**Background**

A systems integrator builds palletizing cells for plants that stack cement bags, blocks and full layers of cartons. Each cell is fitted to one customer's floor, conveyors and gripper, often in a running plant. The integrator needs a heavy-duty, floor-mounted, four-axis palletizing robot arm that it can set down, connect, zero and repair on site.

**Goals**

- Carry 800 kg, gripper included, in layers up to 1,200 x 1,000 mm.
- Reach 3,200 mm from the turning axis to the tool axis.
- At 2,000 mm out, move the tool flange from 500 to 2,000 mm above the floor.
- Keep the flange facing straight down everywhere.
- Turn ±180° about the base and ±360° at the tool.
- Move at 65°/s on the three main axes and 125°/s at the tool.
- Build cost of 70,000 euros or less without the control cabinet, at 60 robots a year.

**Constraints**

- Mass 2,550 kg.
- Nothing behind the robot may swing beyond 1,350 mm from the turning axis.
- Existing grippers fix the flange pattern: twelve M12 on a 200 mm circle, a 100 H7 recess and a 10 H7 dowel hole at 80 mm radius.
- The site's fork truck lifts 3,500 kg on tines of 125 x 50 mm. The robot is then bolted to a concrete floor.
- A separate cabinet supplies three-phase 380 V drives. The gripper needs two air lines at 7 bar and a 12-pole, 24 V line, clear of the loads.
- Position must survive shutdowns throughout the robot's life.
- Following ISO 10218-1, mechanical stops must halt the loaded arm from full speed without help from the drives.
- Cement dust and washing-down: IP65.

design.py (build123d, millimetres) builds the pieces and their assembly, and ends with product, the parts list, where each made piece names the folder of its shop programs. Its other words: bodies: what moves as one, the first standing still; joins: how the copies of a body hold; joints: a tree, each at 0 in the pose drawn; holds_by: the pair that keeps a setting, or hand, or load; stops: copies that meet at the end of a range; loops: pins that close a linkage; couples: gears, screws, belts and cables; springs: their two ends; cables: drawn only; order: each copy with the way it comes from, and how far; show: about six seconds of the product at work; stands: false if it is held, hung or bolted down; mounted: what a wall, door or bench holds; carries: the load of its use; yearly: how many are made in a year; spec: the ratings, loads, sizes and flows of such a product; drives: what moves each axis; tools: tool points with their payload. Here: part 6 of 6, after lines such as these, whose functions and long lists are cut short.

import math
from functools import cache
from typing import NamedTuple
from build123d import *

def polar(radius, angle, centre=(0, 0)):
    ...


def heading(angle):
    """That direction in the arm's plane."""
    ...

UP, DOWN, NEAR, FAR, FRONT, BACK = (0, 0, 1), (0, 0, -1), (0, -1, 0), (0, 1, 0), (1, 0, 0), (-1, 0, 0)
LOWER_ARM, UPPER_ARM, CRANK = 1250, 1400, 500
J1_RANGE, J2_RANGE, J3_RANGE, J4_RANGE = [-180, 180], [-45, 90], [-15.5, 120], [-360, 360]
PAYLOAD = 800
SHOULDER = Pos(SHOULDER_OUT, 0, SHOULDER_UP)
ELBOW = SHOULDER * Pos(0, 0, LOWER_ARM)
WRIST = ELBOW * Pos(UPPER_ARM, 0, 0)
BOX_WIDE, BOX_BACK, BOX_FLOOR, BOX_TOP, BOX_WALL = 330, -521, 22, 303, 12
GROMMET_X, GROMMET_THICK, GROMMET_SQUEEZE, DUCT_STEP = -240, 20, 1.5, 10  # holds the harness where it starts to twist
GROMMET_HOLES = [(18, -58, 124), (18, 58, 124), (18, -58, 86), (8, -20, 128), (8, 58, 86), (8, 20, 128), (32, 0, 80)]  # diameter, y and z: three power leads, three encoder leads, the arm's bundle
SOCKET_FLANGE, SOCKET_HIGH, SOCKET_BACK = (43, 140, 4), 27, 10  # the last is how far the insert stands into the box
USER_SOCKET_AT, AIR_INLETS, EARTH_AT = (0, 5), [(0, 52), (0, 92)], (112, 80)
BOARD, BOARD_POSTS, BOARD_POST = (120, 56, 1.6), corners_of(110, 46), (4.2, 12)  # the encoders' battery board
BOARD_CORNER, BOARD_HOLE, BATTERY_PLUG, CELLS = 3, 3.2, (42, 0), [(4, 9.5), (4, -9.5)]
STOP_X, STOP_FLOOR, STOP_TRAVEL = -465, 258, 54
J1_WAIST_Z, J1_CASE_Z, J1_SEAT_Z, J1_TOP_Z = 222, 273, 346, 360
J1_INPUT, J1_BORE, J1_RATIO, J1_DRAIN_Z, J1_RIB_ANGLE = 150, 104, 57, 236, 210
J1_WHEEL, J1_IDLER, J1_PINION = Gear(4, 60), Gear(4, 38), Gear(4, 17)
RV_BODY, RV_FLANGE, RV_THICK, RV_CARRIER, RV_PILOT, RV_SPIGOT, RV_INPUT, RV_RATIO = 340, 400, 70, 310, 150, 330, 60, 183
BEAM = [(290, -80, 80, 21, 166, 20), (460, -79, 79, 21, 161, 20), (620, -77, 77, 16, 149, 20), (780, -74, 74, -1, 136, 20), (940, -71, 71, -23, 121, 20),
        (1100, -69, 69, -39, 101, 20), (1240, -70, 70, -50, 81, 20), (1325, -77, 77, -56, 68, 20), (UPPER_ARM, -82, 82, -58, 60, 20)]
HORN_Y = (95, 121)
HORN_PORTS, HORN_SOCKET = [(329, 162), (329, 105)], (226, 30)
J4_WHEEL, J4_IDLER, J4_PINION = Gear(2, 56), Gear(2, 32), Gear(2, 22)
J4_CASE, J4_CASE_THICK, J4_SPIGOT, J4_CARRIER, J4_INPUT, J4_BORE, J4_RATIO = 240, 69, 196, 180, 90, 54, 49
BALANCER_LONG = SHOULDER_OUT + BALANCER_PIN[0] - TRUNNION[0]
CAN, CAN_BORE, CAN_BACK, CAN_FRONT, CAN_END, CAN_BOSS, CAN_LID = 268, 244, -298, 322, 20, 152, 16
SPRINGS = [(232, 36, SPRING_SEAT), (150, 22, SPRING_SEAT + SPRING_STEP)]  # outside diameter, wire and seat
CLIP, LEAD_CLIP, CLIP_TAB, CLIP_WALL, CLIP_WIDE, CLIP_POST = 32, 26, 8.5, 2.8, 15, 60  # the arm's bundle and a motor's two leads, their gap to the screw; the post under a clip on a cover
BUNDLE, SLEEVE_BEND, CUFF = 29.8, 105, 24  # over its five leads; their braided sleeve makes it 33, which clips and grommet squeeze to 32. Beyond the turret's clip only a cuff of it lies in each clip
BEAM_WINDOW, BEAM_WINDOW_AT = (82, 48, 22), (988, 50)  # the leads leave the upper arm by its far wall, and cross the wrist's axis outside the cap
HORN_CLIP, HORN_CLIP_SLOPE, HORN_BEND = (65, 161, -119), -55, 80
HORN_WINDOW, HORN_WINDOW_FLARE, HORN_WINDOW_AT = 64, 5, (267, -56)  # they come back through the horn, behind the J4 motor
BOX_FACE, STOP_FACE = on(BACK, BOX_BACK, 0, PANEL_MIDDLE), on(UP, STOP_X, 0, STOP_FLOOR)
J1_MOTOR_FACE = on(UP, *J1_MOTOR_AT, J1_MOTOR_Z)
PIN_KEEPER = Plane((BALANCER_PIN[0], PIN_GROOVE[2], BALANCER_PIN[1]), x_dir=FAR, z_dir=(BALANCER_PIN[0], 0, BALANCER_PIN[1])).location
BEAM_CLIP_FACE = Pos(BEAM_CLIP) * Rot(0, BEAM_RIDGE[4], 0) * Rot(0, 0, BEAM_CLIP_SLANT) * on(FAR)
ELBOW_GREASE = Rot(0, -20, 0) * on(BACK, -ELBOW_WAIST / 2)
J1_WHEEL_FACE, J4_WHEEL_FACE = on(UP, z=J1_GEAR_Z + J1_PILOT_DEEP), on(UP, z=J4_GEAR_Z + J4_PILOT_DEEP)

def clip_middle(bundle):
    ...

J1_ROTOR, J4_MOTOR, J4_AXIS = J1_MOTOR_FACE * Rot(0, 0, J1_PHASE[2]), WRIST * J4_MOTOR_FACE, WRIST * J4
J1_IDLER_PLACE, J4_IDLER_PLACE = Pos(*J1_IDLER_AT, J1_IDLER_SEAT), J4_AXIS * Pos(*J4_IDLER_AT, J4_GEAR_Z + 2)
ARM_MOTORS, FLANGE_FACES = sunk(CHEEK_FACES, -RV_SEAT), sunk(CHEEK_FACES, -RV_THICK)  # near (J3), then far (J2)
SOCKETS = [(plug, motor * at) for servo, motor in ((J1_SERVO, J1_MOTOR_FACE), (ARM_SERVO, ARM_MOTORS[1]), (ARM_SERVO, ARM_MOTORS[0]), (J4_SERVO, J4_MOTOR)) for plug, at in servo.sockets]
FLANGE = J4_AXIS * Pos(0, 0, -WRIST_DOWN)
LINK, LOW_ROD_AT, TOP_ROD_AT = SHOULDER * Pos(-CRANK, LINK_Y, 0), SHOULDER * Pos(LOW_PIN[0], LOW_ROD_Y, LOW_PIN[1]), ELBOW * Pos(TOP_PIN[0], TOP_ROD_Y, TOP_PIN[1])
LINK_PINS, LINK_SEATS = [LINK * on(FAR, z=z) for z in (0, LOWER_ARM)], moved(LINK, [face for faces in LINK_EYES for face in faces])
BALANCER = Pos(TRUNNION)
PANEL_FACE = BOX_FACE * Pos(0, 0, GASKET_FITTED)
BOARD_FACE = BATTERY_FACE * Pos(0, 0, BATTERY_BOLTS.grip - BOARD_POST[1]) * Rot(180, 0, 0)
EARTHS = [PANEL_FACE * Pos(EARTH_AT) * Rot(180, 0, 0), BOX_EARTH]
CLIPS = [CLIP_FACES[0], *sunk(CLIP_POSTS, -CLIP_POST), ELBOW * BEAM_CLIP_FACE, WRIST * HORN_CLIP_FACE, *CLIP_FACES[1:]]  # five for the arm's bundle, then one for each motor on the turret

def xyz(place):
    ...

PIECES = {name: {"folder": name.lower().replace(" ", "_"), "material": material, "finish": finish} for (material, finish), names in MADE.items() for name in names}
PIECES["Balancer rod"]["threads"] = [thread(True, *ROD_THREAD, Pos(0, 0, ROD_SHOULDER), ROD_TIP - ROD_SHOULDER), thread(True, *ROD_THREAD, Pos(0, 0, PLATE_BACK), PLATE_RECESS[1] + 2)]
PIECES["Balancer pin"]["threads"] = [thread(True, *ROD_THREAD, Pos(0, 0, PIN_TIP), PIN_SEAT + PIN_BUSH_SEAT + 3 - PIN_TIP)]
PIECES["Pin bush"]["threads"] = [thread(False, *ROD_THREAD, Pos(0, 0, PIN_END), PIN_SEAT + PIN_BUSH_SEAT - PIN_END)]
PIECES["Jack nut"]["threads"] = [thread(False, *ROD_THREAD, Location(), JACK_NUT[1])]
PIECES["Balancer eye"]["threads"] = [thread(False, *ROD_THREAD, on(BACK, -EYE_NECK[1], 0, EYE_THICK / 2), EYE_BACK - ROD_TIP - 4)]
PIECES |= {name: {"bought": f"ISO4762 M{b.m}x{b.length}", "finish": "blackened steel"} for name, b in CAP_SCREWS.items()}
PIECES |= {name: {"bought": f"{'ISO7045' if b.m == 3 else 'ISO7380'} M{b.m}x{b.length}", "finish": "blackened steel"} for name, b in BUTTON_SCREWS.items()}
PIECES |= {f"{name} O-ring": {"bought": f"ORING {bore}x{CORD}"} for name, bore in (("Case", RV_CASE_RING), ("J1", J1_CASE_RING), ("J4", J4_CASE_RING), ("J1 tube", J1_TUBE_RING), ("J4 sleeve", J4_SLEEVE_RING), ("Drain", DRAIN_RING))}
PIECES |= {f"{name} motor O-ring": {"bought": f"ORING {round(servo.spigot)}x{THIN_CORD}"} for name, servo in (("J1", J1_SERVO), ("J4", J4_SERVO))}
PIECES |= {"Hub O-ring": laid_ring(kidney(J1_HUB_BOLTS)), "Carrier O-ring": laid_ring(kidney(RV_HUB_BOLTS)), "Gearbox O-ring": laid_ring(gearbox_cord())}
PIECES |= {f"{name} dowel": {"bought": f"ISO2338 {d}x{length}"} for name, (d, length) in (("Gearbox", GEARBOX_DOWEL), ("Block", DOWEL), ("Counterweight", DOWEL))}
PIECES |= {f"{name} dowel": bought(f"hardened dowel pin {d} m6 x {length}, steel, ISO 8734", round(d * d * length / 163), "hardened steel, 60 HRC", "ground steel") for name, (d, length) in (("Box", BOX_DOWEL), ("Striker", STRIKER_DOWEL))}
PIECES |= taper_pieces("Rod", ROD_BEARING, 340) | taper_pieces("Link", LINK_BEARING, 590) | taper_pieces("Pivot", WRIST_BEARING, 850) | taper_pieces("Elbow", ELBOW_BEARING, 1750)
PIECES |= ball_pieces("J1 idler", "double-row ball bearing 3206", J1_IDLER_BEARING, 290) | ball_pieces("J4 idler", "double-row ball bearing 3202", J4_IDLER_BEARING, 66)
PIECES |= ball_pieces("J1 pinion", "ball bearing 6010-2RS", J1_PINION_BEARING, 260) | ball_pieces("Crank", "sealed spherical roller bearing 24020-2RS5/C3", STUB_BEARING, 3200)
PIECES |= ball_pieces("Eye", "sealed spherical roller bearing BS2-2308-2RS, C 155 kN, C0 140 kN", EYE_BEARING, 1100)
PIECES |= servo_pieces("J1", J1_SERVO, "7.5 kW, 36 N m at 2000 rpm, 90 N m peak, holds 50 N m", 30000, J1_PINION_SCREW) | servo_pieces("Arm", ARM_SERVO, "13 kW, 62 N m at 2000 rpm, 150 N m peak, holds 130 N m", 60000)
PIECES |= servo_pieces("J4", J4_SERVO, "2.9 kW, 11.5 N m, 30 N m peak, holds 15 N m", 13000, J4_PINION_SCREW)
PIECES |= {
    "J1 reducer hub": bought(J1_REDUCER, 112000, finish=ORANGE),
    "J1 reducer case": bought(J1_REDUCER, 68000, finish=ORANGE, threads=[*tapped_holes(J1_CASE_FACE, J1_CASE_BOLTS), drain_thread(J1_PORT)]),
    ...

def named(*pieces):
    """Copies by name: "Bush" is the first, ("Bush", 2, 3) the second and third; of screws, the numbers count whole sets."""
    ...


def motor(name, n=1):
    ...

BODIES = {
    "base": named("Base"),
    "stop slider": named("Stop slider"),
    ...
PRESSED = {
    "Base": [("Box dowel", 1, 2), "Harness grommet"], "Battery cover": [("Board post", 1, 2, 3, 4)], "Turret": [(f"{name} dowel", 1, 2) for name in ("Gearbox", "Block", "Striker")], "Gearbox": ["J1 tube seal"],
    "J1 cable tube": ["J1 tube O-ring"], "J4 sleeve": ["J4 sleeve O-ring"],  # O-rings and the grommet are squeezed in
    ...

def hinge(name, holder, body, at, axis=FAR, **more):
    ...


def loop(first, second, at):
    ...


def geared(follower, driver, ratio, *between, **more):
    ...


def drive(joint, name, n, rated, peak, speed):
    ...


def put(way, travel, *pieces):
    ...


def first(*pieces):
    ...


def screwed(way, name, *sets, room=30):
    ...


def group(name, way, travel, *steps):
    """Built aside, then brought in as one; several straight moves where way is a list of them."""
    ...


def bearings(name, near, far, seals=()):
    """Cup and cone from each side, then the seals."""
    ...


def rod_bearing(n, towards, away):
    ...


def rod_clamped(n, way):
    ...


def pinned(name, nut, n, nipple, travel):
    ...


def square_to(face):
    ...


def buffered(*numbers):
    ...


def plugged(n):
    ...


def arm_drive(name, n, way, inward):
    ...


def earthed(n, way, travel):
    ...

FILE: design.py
def clipped_cover(cover_name, screw, n, outward, inward):
    return [*group(cover_name, outward, 140, first(cover_name), put(inward, 20, ("Clip post", n - 1)), screwed(outward, "Post screw", n - 1), put(inward, 20, ("Harness clip", n)), screwed(inward, "Clip screw", n)),
            screwed(outward, screw)]


ORDER = [
    first("Base"), put(UP, 40, "J1 cable tube"),
    *group("J1 reducer", UP, 420, first("J1 reducer hub", "J1 reducer case", "J1 reducer input"), put(DOWN, 30, ("Hub O-ring", 1, 2, 3), "J1 tube O-ring"), put(UP, 160, "J1 O-ring"), plugged(1)), screwed(UP, "J1 hub screw"),
    *group("turret", UP, 260, first("Turret"), put(DOWN, 30, ("Striker dowel", 1, 2)), put(DOWN, 30, "Striker"), screwed(DOWN, "Striker screw"),
           put(UP, 40, ("Gearbox dowel", 1, 2), ("Block dowel", 1, 2), "Anchor key", ("Grease nipple", 4))), screwed(UP, "J1 case screw"),
    put(UP, 120, "J1 centre gear"), screwed(UP, "J1 gear screw"), put(UP, 110, "J1 idler shaft"), screwed(UP, "J1 shaft screw"),
    *group("J1 idler", UP, 60, first("J1 idler"), put(DOWN, 40, "J1 idler outer ring", "J1 idler inner ring")), put(UP, 30, "J1 idler washer"), screwed(UP, "J1 idler screw"),
    *group("gearbox", [(0, 0, 440), (-700, 0, 0)], 0, first("Gearbox"), put(DOWN, 20, "Gearbox O-ring"), put(UP, 30, "J1 tube seal", "Grease plug", "J1 motor O-ring"),
           put(UP, 30, "Harness clip", ("Lead clip", 1, 2, 3)), screwed(UP, "Clip screw", 1, 6, 7, 8)), screwed(UP, "Gearbox screw", room=800),
    *group("J1 motor", UP, 220, first("J1 pinion"), put(UP, 130, "J1 pinion outer ring", "J1 pinion inner ring"), put(UP, 100, *motor("J1"), "J1 rotor"), screwed(DOWN, "J1 pinion screw")), screwed(UP, "J1 motor screw"),
    *group("drive link", UP, 200, first("Drive link"), *bearings("Link", 1, 2, (1, 2)), *bearings("Link", 3, 4, (3, 4)))[:1],
    *group("crank", NEAR, 60, first("Crank"), put(FAR, 100, "Crank stub"), screwed(FAR, "Stub screw"), put(NEAR, 40, ("Counterweight dowel", 1, 2)), plugged(3), *buffered(5, 6),
           {"put": ["@drive link"], "from": list(UP), "travel": 200}, *pinned("Link", "Link nut", 1, 5, 220))[:1],
    *group("lower arm", UP, 520, first("Lower arm"), plugged(2), put(FAR, 60, "Pin bush"), *buffered(1, 2, 3, 4), put(NEAR, 70, "Crank outer ring", "Crank inner ring"), {"put": ["@crank"], "from": list(NEAR), "travel": 150}),
    *arm_drive("J3", 1, NEAR, FAR), *arm_drive("J2", 2, FAR, NEAR),
    *group("balancer eye", FRONT, 0, first("Balancer eye"), put(NEAR, 60, "Eye outer ring", "Eye inner ring"), put(NEAR, 20, "Eye circlip"), put(FAR, 20, "Pin collar"))[:1],
    *group("balancer rod", BACK, 0, first("Balancer rod"), put(BACK, 80, "Spring plate"), put(BACK, 50, "Plate nut"))[:1],
    *group("rod guide", FRONT, 0, first("Rod guide"), put(FRONT, 60, ("Bush", 3)), put(BACK, 40, ("Bush", 4)), put(FRONT, 30, "Rod wiper"))[:1],
    # With the springs free, the rod's tip stands 10 out of the guide. The jack nut draws it out 106, against 34 kN, and stays on the guide until the pin is in
    *group("balancer", [(0, 0, 22), (-900, 0, 0)], 0, first("Balancer can"), put(NEAR, 50, "Bush"), put(FAR, 50, ("Bush", 2)), {"put": ["@rod guide"], "from": list(FRONT), "travel": 400},
           put(BACK, 640, "Outer spring"), put(BACK, 640, "Inner spring"), {"put": ["@balancer rod"], "from": list(BACK), "travel": 760}, put(FRONT, 130, "Jack nut"),
           {"put": ["@balancer eye"], "from": list(FRONT), "travel": 110}, put(UP, 30, "Keeper screw"), put(BACK, 30, "Balancer lid"), screwed(BACK, "Lid screw"),
           *[step for n, way in ((1, NEAR), (2, FAR)) for step in (put(way, 20, ("Thrust washer", n)), put(way, 30, ("Trunnion block", n)), put(way, 100, ("Trunnion", n)), screwed(way, "Trunnion screw", n))]),
    screwed(UP, "Block screw", 1, 2), {"put": named("Balancer pin"), "path": [[0, -150, 0], [-90, 0, 0], [0, 0, 400]]}, put(square_to(PIN_KEEPER), 45, ("Keeper screw", 2)),
    *group("upper arm", UP, 260, first("Upper arm"), *bearings("Elbow", 1, 2, (1, 2)), *bearings("Pivot", 1, 2, (1, 2)), put(square_to(ELBOW_GREASE), 20, ("Grease nipple", 8)),
           put(square_to(BEAM_CLIP_FACE), 30, ("Harness clip", 4)), screwed(square_to(BEAM_CLIP_FACE), "Clip screw", 4)),
    put(NEAR, 520, "Elbow shaft"), put(NEAR, 30, "Elbow cover"), screwed(NEAR, "Elbow cover screw"), put(FAR, 280, "Elbow sleeve"), *pinned("Link", "Link nut", 2, 6, 220),
    *group("J4 idler", UP, 0, first("J4 idler"), put(DOWN, 30, "J4 idler outer ring", "J4 idler inner ring"), put(UP, 40, "J4 idler pin"), put(DOWN, 20, "J4 idler washer"), screwed(DOWN, "J4 idler screw"))[:1],
    *group("J4 reducer", DOWN, 0, first("J4 reducer case", "J4 reducer carrier", "J4 reducer input"), plugged(4), put(UP, 80, "J4 O-ring"), put(UP, 30, "J4 centre gear"), screwed(UP, "J4 gear screw"))[:1],
    *group("J4 motor", UP, 0, first(*motor("J4"), "J4 rotor"), put(DOWN, 70, "J4 pinion"), screwed(DOWN, "J4 pinion screw"))[:1],
    *group("wrist", FRONT, 200, first("Wrist housing"), *rod_bearing(4, FAR, NEAR), put(NEAR, 30, ("Air elbow", 1, 2)), put(FAR, 30, ("User socket", 2)), put(NEAR, 20, ("Grease nipple", 3)), put(UP, 30, "J4 sleeve seal", "J4 motor O-ring", ("Grease plug", 2)),
           {"put": ["@J4 idler"], "path": [[0, 0, -21], [0, 40, 0], [0, 0, -120]]}, {"put": ["@J4 reducer"], "from": list(DOWN), "travel": 110}, screwed(DOWN, "J4 case screw"),
           put(DOWN, 20, "J4 sleeve O-ring"), put(DOWN, 210, "J4 sleeve"), put(DOWN, 30, "Tool flange"), screwed(DOWN, "Tool flange screw"), put(NEAR, 20, "Pointer", "Zero mark"), screwed(NEAR, "Pointer screw"), screwed(NEAR, "Mark screw"),
           {"put": ["@J4 motor"], "from": list(UP), "travel": 100}, screwed(UP, "J4 motor screw"), put(FAR, 30, ("Harness clip", 5)), screwed(FAR, "Clip screw", 5)),
    *pinned("Wrist", "Pivot nut", 1, 7, 320),
    put(FAR, 60, "Top rod"), *rod_clamped(4, FAR),
    *group("triangle", FAR, 220, first("Triangle"), *bearings("Elbow", 3, 4, (3,)), *rod_bearing(2, FAR, NEAR), *rod_bearing(3, NEAR, FAR)),
    put(FAR, 50, "Elbow nut"), put(FAR, 30, "Triangle cover"), screwed(FAR, "Triangle cover screw"), put(FAR, 20, ("Grease nipple", 9)), *rod_clamped(3, NEAR),
    put(FAR, 60, "Lower rod"), *rod_clamped(2, FAR),
    *group("rod anchor", FAR, 160, first("Rod anchor"), *rod_bearing(1, NEAR, FAR)), *rod_clamped(1, NEAR), screwed(UP, "Anchor screw", room=200),
    *group("counterweight", NEAR, 60, first("Counterweight"), put(DOWN, 400, ("Counterweight slab", 1, 2)), screwed(FAR, "Slab screw")), screwed(FAR, "Counterweight screw"),
    put(BACK, 160, "Harness grommet"), put(BACK, 40, ("Box dowel", 1, 2)),
    *group("connector box", BACK, 60, first("Connector box"), put(UP, 80, "Stop slider"), put(UP, 60, ("J1 buffer", 1, 2)), screwed(NEAR, "J1 buffer screw"), screwed(FAR, "J1 buffer screw", 2),
           put(UP, 20, "Stop cover"), screwed(UP, "Stop cover screw")), screwed(BACK, "Box screw"), *earthed(2, BACK, 160), put(BACK, 20, "Panel gasket"),
    *group("panel", BACK, 80, first("Panel"), put(BACK, 30, "User socket"), put(FRONT, 30, ("Air inlet", 1, 2)), put(BACK, 20, ("Socket gasket", 1, 2)), put(BACK, 40, ("Main socket", 1, 2)), screwed(BACK, "Socket screw", 1, 2), *earthed(1, FRONT, 20)),
    screwed(BACK, "Panel screw"), put(BACK, 20, "Battery gasket"),
    *group("battery", BACK, 60, first("Battery cover"), put(BACK, 30, ("Board post", 1, 2, 3, 4)), put(FRONT, 20, "Battery board"), screwed(FRONT, "Board screw")), screwed(BACK, "Battery cover screw"),
    put(FRONT, 20, "M40 plug", "M23 plug"), put(BACK, 20, ("M40 plug", 2), ("M23 plug", 2)), {"put": named(("M40 plug", 3), ("M23 plug", 3)), "path": [[-20, 0, 0], [0, -100, 0]]}, put(DOWN, 20, ("M23 plug", 4, 5)),
    *clipped_cover("Lower arm cover", "Lower cover screw", 2, BACK, FRONT), *clipped_cover("Belly cover", "Belly screw", 3, DOWN, UP),
    put(DOWN, 20, "Wrist cover"), screwed(DOWN, "Wrist cover screw"), put(NEAR, 20, "Hatch"), screwed(NEAR, "Hatch screw"),
]

# ---- Harness


def lead(d, finish, *points):
    return {"d": d, "finish": finish, "through": [[body, xyz(at), xyz(Vector(way).normalized())] for body, at, way in points]}


def on_panel(u, v, inside):
    return "base", PANEL_FACE * Pos(u, v, -inside), FRONT


def into_plug(body, n):
    plug, at = SOCKETS[n]
    return body, at * Pos(0, 0, plug.length), at.position - (at * Pos(0, 0, 1)).position


def held(body, n, way=1):
    """The bundle's place and heading in a clip."""
    middle = CLIPS[n] * Pos(0, *clip_middle(CLIP if n < 5 else LEAD_CLIP))
    return body, middle.position, Plane(middle).x_dir * way


def in_plane(body, x, z, slope):
    return body, Vector(x, 0, z), Vector(heading(slope))


def bend(body, centre, radius, *slopes):
    """Places on an arc round (x, y, z) in the arm's plane, by their slopes; a negative radius bends down."""
    return [(body, Vector(centre) + Vector(heading(slope - 90)) * radius, Vector(heading(slope))) for slope in slopes]


def at_wrist(x, y, z, way):
    return "wrist", (WRIST * Pos(x, y, z)).position, Vector(way)


ARM_CLIPS = [held("turret", 0), held("lower arm", 1, -1), held("upper arm", 2, -1), held("upper arm", 3), held("wrist", 4)]
# In its sleeve the arm's bundle only twists: from the grommet up the axis of J1 to the turret's clip
SLEEVED = [in_plane("base", GROMMET_X - 50, GROMMET_HOLES[6][2], 0), *bend("base", (-SLEEVE_BEND, 0, GROMMET_HOLES[6][2] + SLEEVE_BEND), SLEEVE_BEND, 0, 30, 60, 90),
           *bend("turret", ARM_CLIPS[0][1] - Vector(0, 0, SLEEVE_BEND), -SLEEVE_BEND, 90, 60, 30), ARM_CLIPS[0]]
# From there its five leads have no sleeve, and each joint has one open bow between two clips, in which no lead bends under 7.5 of its diameters.
# At shoulder (1080 long) and elbow (1520) they are tied side by side as a flat band, and greased; the iron that it leans on is dressed smooth. At the wrist (525) they hang free
SHOULDER_BOW = [in_plane("turret", 240, 688, 47), in_plane("turret", 301, 790, 68), in_plane("lower arm", 346, 1140, 90)]
ELBOW_BOW = [in_plane("lower arm", 301, 1845, 102), in_plane("lower arm", 300, 2000, 76), in_plane("upper arm", 427, 2270, 60), in_plane("upper arm", 544, 2358, 14),
             in_plane("upper arm", 735, 2331, -22), in_plane("upper arm", 970, 2258, -1)]
WRIST_BOW = [("upper arm", (WRIST * Pos(-143, 192, 46)).position, Vector(1, 0.1, -0.1))]
BEAM_WAY = [("upper arm", (ELBOW * Pos(BEAM_WINDOW_AT[0], BEAM[4][2] - 6, BEAM_WINDOW_AT[1])).position, Vector(0.8, 1, -0.1))]
HORN_WAY = [*bend("wrist", ARM_CLIPS[4][1] + Vector(heading(HORN_CLIP_SLOPE + 90)) * HORN_BEND, HORN_BEND, -25, 10, 45), at_wrist(241, 165, -82, (1, -1, 1)),
            at_wrist(HORN_WINDOW_AT[0], sum(HORN_Y) / 2, HORN_WINDOW_AT[1], (0.2, -1, 0.2))]


def beside(point, side, up):
    """A lead's place in a bundle."""
    body, at, way = point
    across_it = (Vector(FAR) - way.normalized() * way.normalized().Y).normalized()
    return body, at + across_it * side + way.normalized().cross(across_it) * up, way


def through_arms(d, angle, lane):
    """A lead from the grommet to the horn's window: at that angle in the bundle, and in that lane (y) where the five lie side by side."""
    bundled = lambda *points: [beside(point, *polar((BUNDLE - d) / 2, angle)) for point in points]
    flat = lambda points: [beside(point, lane, 0) for point in points]
    return [*bundled(*SLEEVED), *flat(SHOULDER_BOW), *bundled(ARM_CLIPS[1]), *flat(ELBOW_BOW), *bundled(ARM_CLIPS[2], *BEAM_WAY, ARM_CLIPS[3], *WRIST_BOW, ARM_CLIPS[4], *HORN_WAY)]


def cuff(body, middle, way):
    return [(body, middle + way * end, way) for end in (-CUFF / 2, CUFF / 2)]


def to_clip(hole, x, y, n, up):
    """Through the grommet, up the J1 tube and into a motor's clip."""
    (_, side, z), (body, middle, way) = GROMMET_HOLES[hole], held("turret", n)
    return [("base", (GROMMET_X - 50, side, z), FRONT), ("base", (GROMMET_X + 20, side, z), FRONT), ("base", (x - 70, y, 104), FRONT), ("base", (x, y, 172), UP), ("turret", (x, y, 562), UP), (body, middle + Vector(0, 0, up), way)]


def through_cheek(way, x, z, loop):
    """Out through a cheek's window, and round to the motor's back."""
    return [("turret", (x, way * 262, z), (0, way, 0)), ("turret", (x, way * 430, z + 25), (0, way, 0.5)), ("turret", (x - 25, way * 750, loop), (0.1, way * 0.6, 0.8))]


POWER, SIGNAL, HOSE, SLEEVE, EARTH = "black rubber", "dark grey rubber", "black plastic", "black plastic", "green plastic"
CABLES = [
    lead(18, POWER, on_panel(-55, 0, SOCKET_BACK), *to_clip(0, -22, -18, 5, 4), ("turret", (66, -280, 622), (0, -1, 0.1)), ("turret", (76, -416, 790), UP), into_plug("turret", 0)),
    lead(18, POWER, on_panel(-55, 25, SOCKET_BACK), *to_clip(1, -2, 32, 6, 4), *through_cheek(1, 162, 640, 960), into_plug("turret", 2)),
    lead(18, POWER, on_panel(-55, 50, SOCKET_BACK), *to_clip(2, -2, -32, 7, 4), *through_cheek(-1, 162, 640, 810), into_plug("turret", 4)),
    lead(13, POWER, on_panel(-55, 80, SOCKET_BACK), *through_arms(13, 203, -14.5), at_wrist(267, -13, -43, (0, -0.8, 0.5)), into_plug("wrist", 6)),
    lead(8, SIGNAL, on_panel(55, 15, SOCKET_BACK), *to_clip(3, -30, 2, 5, -9), ("turret", (66, -290, 602), (0, -1, 0.1)), ("turret", (66, -438, 800), UP), ("turret", (62, -420, 895), (-0.2, 0.2, 1)), into_plug("turret", 1)),
    lead(8, SIGNAL, on_panel(55, 35, SOCKET_BACK), *to_clip(4, 15, 31, 6, -9), *through_cheek(1, 178, 655, 930), into_plug("turret", 3)),
    lead(8, SIGNAL, on_panel(55, 55, SOCKET_BACK), *to_clip(5, 15, -31, 7, -9), *through_cheek(-1, 178, 655, 850), into_plug("turret", 5)),
    lead(8, SIGNAL, on_panel(55, 80, SOCKET_BACK), *through_arms(8, 138, -26), at_wrist(237, -32, -19, (-0.2, -0.7, 0.7)), into_plug("wrist", 7)),
    lead(10, SIGNAL, on_panel(*USER_SOCKET_AT, 4), *through_arms(10, 78, 11), at_wrist(276, -2, -38, (-0.3, -0.8, 0.5)), at_wrist(238, -25, 6, (-0.6, 0.2, 0.7)), at_wrist(213, 16, 40, (-0.1, 0.9, 0.2)),
         at_wrist(HORN_SOCKET[0], 110, HORN_SOCKET[1], FAR)),
    lead(12, HOSE, on_panel(*AIR_INLETS[0], 28), *through_arms(12, 353, 23), at_wrist(275, 7, -17, (-0.4, -0.7, 0.4)), at_wrist(214, -26, 61, (-0.4, 0.2, 0.9)), at_wrist(224, 30, 145, (0.6, 0.7, 0.5)),
         at_wrist(HORN_PORTS[0][0] - 30, 65, HORN_PORTS[0][1], FRONT)),
    lead(12, HOSE, on_panel(*AIR_INLETS[1], 28), *through_arms(12, 281, -1), at_wrist(284, -15, -27, (-0.4, -0.7, 0.6)), at_wrist(236, -30, 46, (-0.5, 0.5, 0.9)), at_wrist(238, 31, 96, (0.5, 0.8, 0.3)),
         at_wrist(HORN_PORTS[1][0] - 30, 65, HORN_PORTS[1][1], FRONT)),
    lead(CLIP, SLEEVE, *SLEEVED, cuff(*ARM_CLIPS[0])[1]),
    lead(5, SIGNAL, on_panel(55, -8, SOCKET_BACK), ("base", (BOX_BACK + 85, 10, 190), NEAR), ("base", (BOX_BACK + 75, -50, 210), UP), ("base", (BOX_BACK + 60, 0, 232), FAR), ("base", BOARD_FACE * Pos(*BATTERY_PLUG, BOARD[2] + 10), BACK)),
    lead(5, EARTH, on_panel(-55, 92, SOCKET_BACK), ("base", (BOX_BACK + 70, 0, 50), FAR), ("base", (BOX_BACK + 12, 80, 58), (-0.7, 0.3, 0.6)), ("base", EARTHS[0] * Pos(-22, 0, 3.5), FAR)),
    lead(5, EARTH, on_panel(-55, -12, SOCKET_BACK), ("base", (BOX_BACK + 60, -66, 152), (1, -0.1, -0.4)), ("base", (BOX_BACK + 108, -74, 126), (1, -0.4, -0.3)), ("base", EARTHS[1] * Pos(-22, 0, 3.5), NEAR)),
    *[lead(CLIP, SLEEVE, *cuff(*place)) for place in ARM_CLIPS[1:]],
]

product = {
    "name": "Four-axis palletizing robot, 800 kg",
    "yearly": 60,
    "pieces": PIECES,
    "bodies": BODIES,
    "joins": [[inner, *named(holder), "press"] for holder, pieces in PRESSED.items() for inner in named(*pieces)] + [[washer, *named("Balancer can"), "glue"] for washer in named(("Thrust washer", 1, 2))],
    "joints": [
        hinge("J1", "base", "turret", (0, 0, J1_SEAT_Z), UP, range=J1_RANGE),
        # J2 leans the lower arm, J3 the upper arm. The controller keeps them within 68 degrees of each other, and buffers meet a degree further on, so the parallelogram never folds; here each has its whole range with the other at "after"
        hinge("J2", "turret", "lower arm", SHOULDER, range=J2_RANGE, after={"J3": sum(J2_RANGE) / 2}),
        hinge("J3", "turret", "crank", SHOULDER, range=J3_RANGE, after={"J2": sum(J3_RANGE) / 2}),
        hinge("elbow", "lower arm", "upper arm", ELBOW),
        hinge("wrist pivot", "upper arm", "wrist", WRIST),
        hinge("J4", "wrist", "flange", FLANGE, UP, range=J4_RANGE),
        hinge("link pin", "crank", "drive link", LINK),
        hinge("triangle pivot", "lower arm", "triangle", ELBOW),
        hinge("lower rod pin", "turret", "lower rod", LOW_ROD_AT),
        hinge("top rod pin", "triangle", "top rod", TOP_ROD_AT),
        hinge("trunnion", "turret", "balancer can", BALANCER),
        {"name": "balancer stroke", "type": "slide", "on": "balancer can", "moves": "balancer rod", "at": xyz(BALANCER), "axis": list(FRONT)},
        {"name": "stop slider", "type": "slide", "on": "base", "moves": "stop slider", "at": xyz(STOP_FACE), "axis": list(FAR), "range": [-STOP_TRAVEL, STOP_TRAVEL], "holds_by": "load"},
        hinge("J1 input", "turret", "J1 input", J1_WHEEL_FACE, UP),
        hinge("J1 idler", "turret", "J1 idler", J1_IDLER_PLACE, UP),
        hinge("J1 rotor", "turret", "J1 rotor", J1_MOTOR_FACE, UP),
        hinge("J2 rotor", "turret", "J2 rotor", ARM_MOTORS[1]),
        hinge("J3 rotor", "turret", "J3 rotor", ARM_MOTORS[0]),
        hinge("J4 input", "wrist", "J4 input", J4_AXIS * J4_WHEEL_FACE, UP),
        hinge("J4 idler", "wrist", "J4 idler", J4_IDLER_PLACE, UP),
        hinge("J4 rotor", "wrist", "J4 rotor", J4_MOTOR, UP),
    ],
    "loops": [
        loop("drive link", "upper arm", LINK_PINS[1]),
        loop("lower rod", "triangle", LOW_ROD_AT * Pos(0, 0, LOWER_ARM)),
        loop("top rod", "wrist", TOP_ROD_AT * Pos(UPPER_ARM, 0, 0)),
        loop("balancer rod", "lower arm", BALANCER * Pos(BALANCER_LONG, 0, 0)),
    ],
    "couples": [
        geared("J1 input", "J1", -J1_RATIO, "J1 reducer input", "J1 reducer hub", unit=True),
        geared("J1 idler", "J1 input", -J1_WHEEL.teeth / J1_IDLER.teeth, "J1 idler", "J1 centre gear"),
        geared("J1 rotor", "J1 idler", -J1_IDLER.teeth / J1_PINION.teeth, "J1 pinion", "J1 idler"),
        geared("J2 rotor", "J2", RV_RATIO, ("Arm reducer input", 2), ("Arm reducer carrier", 2), unit=True),
        geared("J3 rotor", "J3", RV_RATIO, "Arm reducer input", "Arm reducer carrier", unit=True),
        geared("J4 input", "J4", J4_RATIO, "J4 reducer input", "J4 reducer carrier", unit=True),
        geared("J4 idler", "J4 input", -J4_WHEEL.teeth / J4_IDLER.teeth, "J4 idler", "J4 centre gear"),
        geared("J4 rotor", "J4 idler", -J4_IDLER.teeth / J4_PINION.teeth, "J4 pinion", "J4 idler"),
    ],
    "stops": [{"joint": "stop slider", "at": at, "between": named("Stop slider", ("J1 buffer", n))} for n, at in ((1, -STOP_TRAVEL), (2, STOP_TRAVEL))],
    "springs": [{"copy": f"{name} spring-1", "from": ["balancer rod", xyz(BALANCER * Pos(seat, 0, 0))], "to": ["balancer can", xyz(BALANCER * Pos(CAN_FRONT - CAN_END, 0, 0))]}
                for name, (*_, seat) in zip(("Outer", "Inner"), SPRINGS)],
    # Rated is what the reducers bear at 11 rpm, or on J1 what the motor gives through 201:1. The arm motors give 9100 N m through 183:1 at 80%, at 1980 rpm for 65 degrees a second.
    # Within those 68 degrees J3 holds up to 7000 N m beside the counterweight, and J2 6600 beside the balancer; going back empty, 4000 and 5400. Half loaded and half empty, with ramps of 1 s, the 10/3 mean with inertia is 6400 on J3 and 5500 on J2.
    # J1 swings up to 11200 kg m2, and its bearings carry 32.8 kN m at rest and 36 at full speed. At long reach the controller eases the acceleration to stay within these ratings
    "drives": [drive("J1", "J1", 1, 5100, 14000, 65), drive("J2", "Arm", 2, 7700, 17500, 65), drive("J3", "Arm", 1, 7700, 17500, 65), drive("J4", "J4", 1, 1100, 2750, 125)],
    "tools": [{"on": "Tool flange-1", "at": xyz(FLANGE), "payload_kg": PAYLOAD}],
    # Supply. The cabinet, which is left out, holds the four drives, the 24 V supply and the two-channel stop circuit: its stop button takes the drives' torque off and drops the brakes.
    #   380 V drive outputs, by the power socket: J1 17 A (42 A peak), J2 and J3 28 A (68 A peak), each by an 18 mm cable, 4 x 6 mm2 + 2 x 1 mm2; J4 8 A (22 A peak) by a 13 mm cable, 4 x 2.5 mm2 + 2 x 1 mm2
    #   24 V, 1.3 A for each brake, from its drive's brake output, on the two thin cores of its motor's cable
    #   5 V, 0.15 A for each encoder, from its drive's encoder input, by the encoder socket and an 8 mm shielded cable of four pairs (supply, data, battery, and the winding's PTC, which trips the drive)
    #   3.6 V, 0.2 mA from the two cells on the battery board, through its fuse, by a 5 mm lead to the encoder socket, to keep the turn counts
    #   24 V, 4 A and the gripper's signals by the 10 mm user cable, and air at 7 bar by two 12 mm hoses, from the panel to the wrist's horn
    #   protective earth from the power socket to the earth screws of panel and box, and to each motor in its cable
    # All leads are robot cables in PUR, made to twist 360 degrees a metre and to flex on 7.5 diameters: they twist for J1 between the grommet and the gearbox's clips
    "cables": CABLES,
    "order": ORDER,
    "show": [
        {"move": {"J1": -45, "J2": 45, "J3": 50, "J4": 45}, "seconds": 1.2},
        {"move": {"J2": 0, "J3": 5}, "seconds": 1},
        {"move": {"J1": 60, "J4": -150}, "seconds": 1.8},
        {"move": {"J2": 70, "J3": 35}, "seconds": 1.2},
        {"move": {"J1": 0, "J2": 0, "J3": 0, "J4": 0}, "seconds": 1.4},
    ],
    "carries": [{"on": named("Tool flange"), "newtons": round(9.81 * PAYLOAD)}],
    "stands": False,
    "mounted": named("Base"),
    "spec": {"grams": 2550000,
             "mates": [["Tool flange-1", "PCD 200"]]},
}
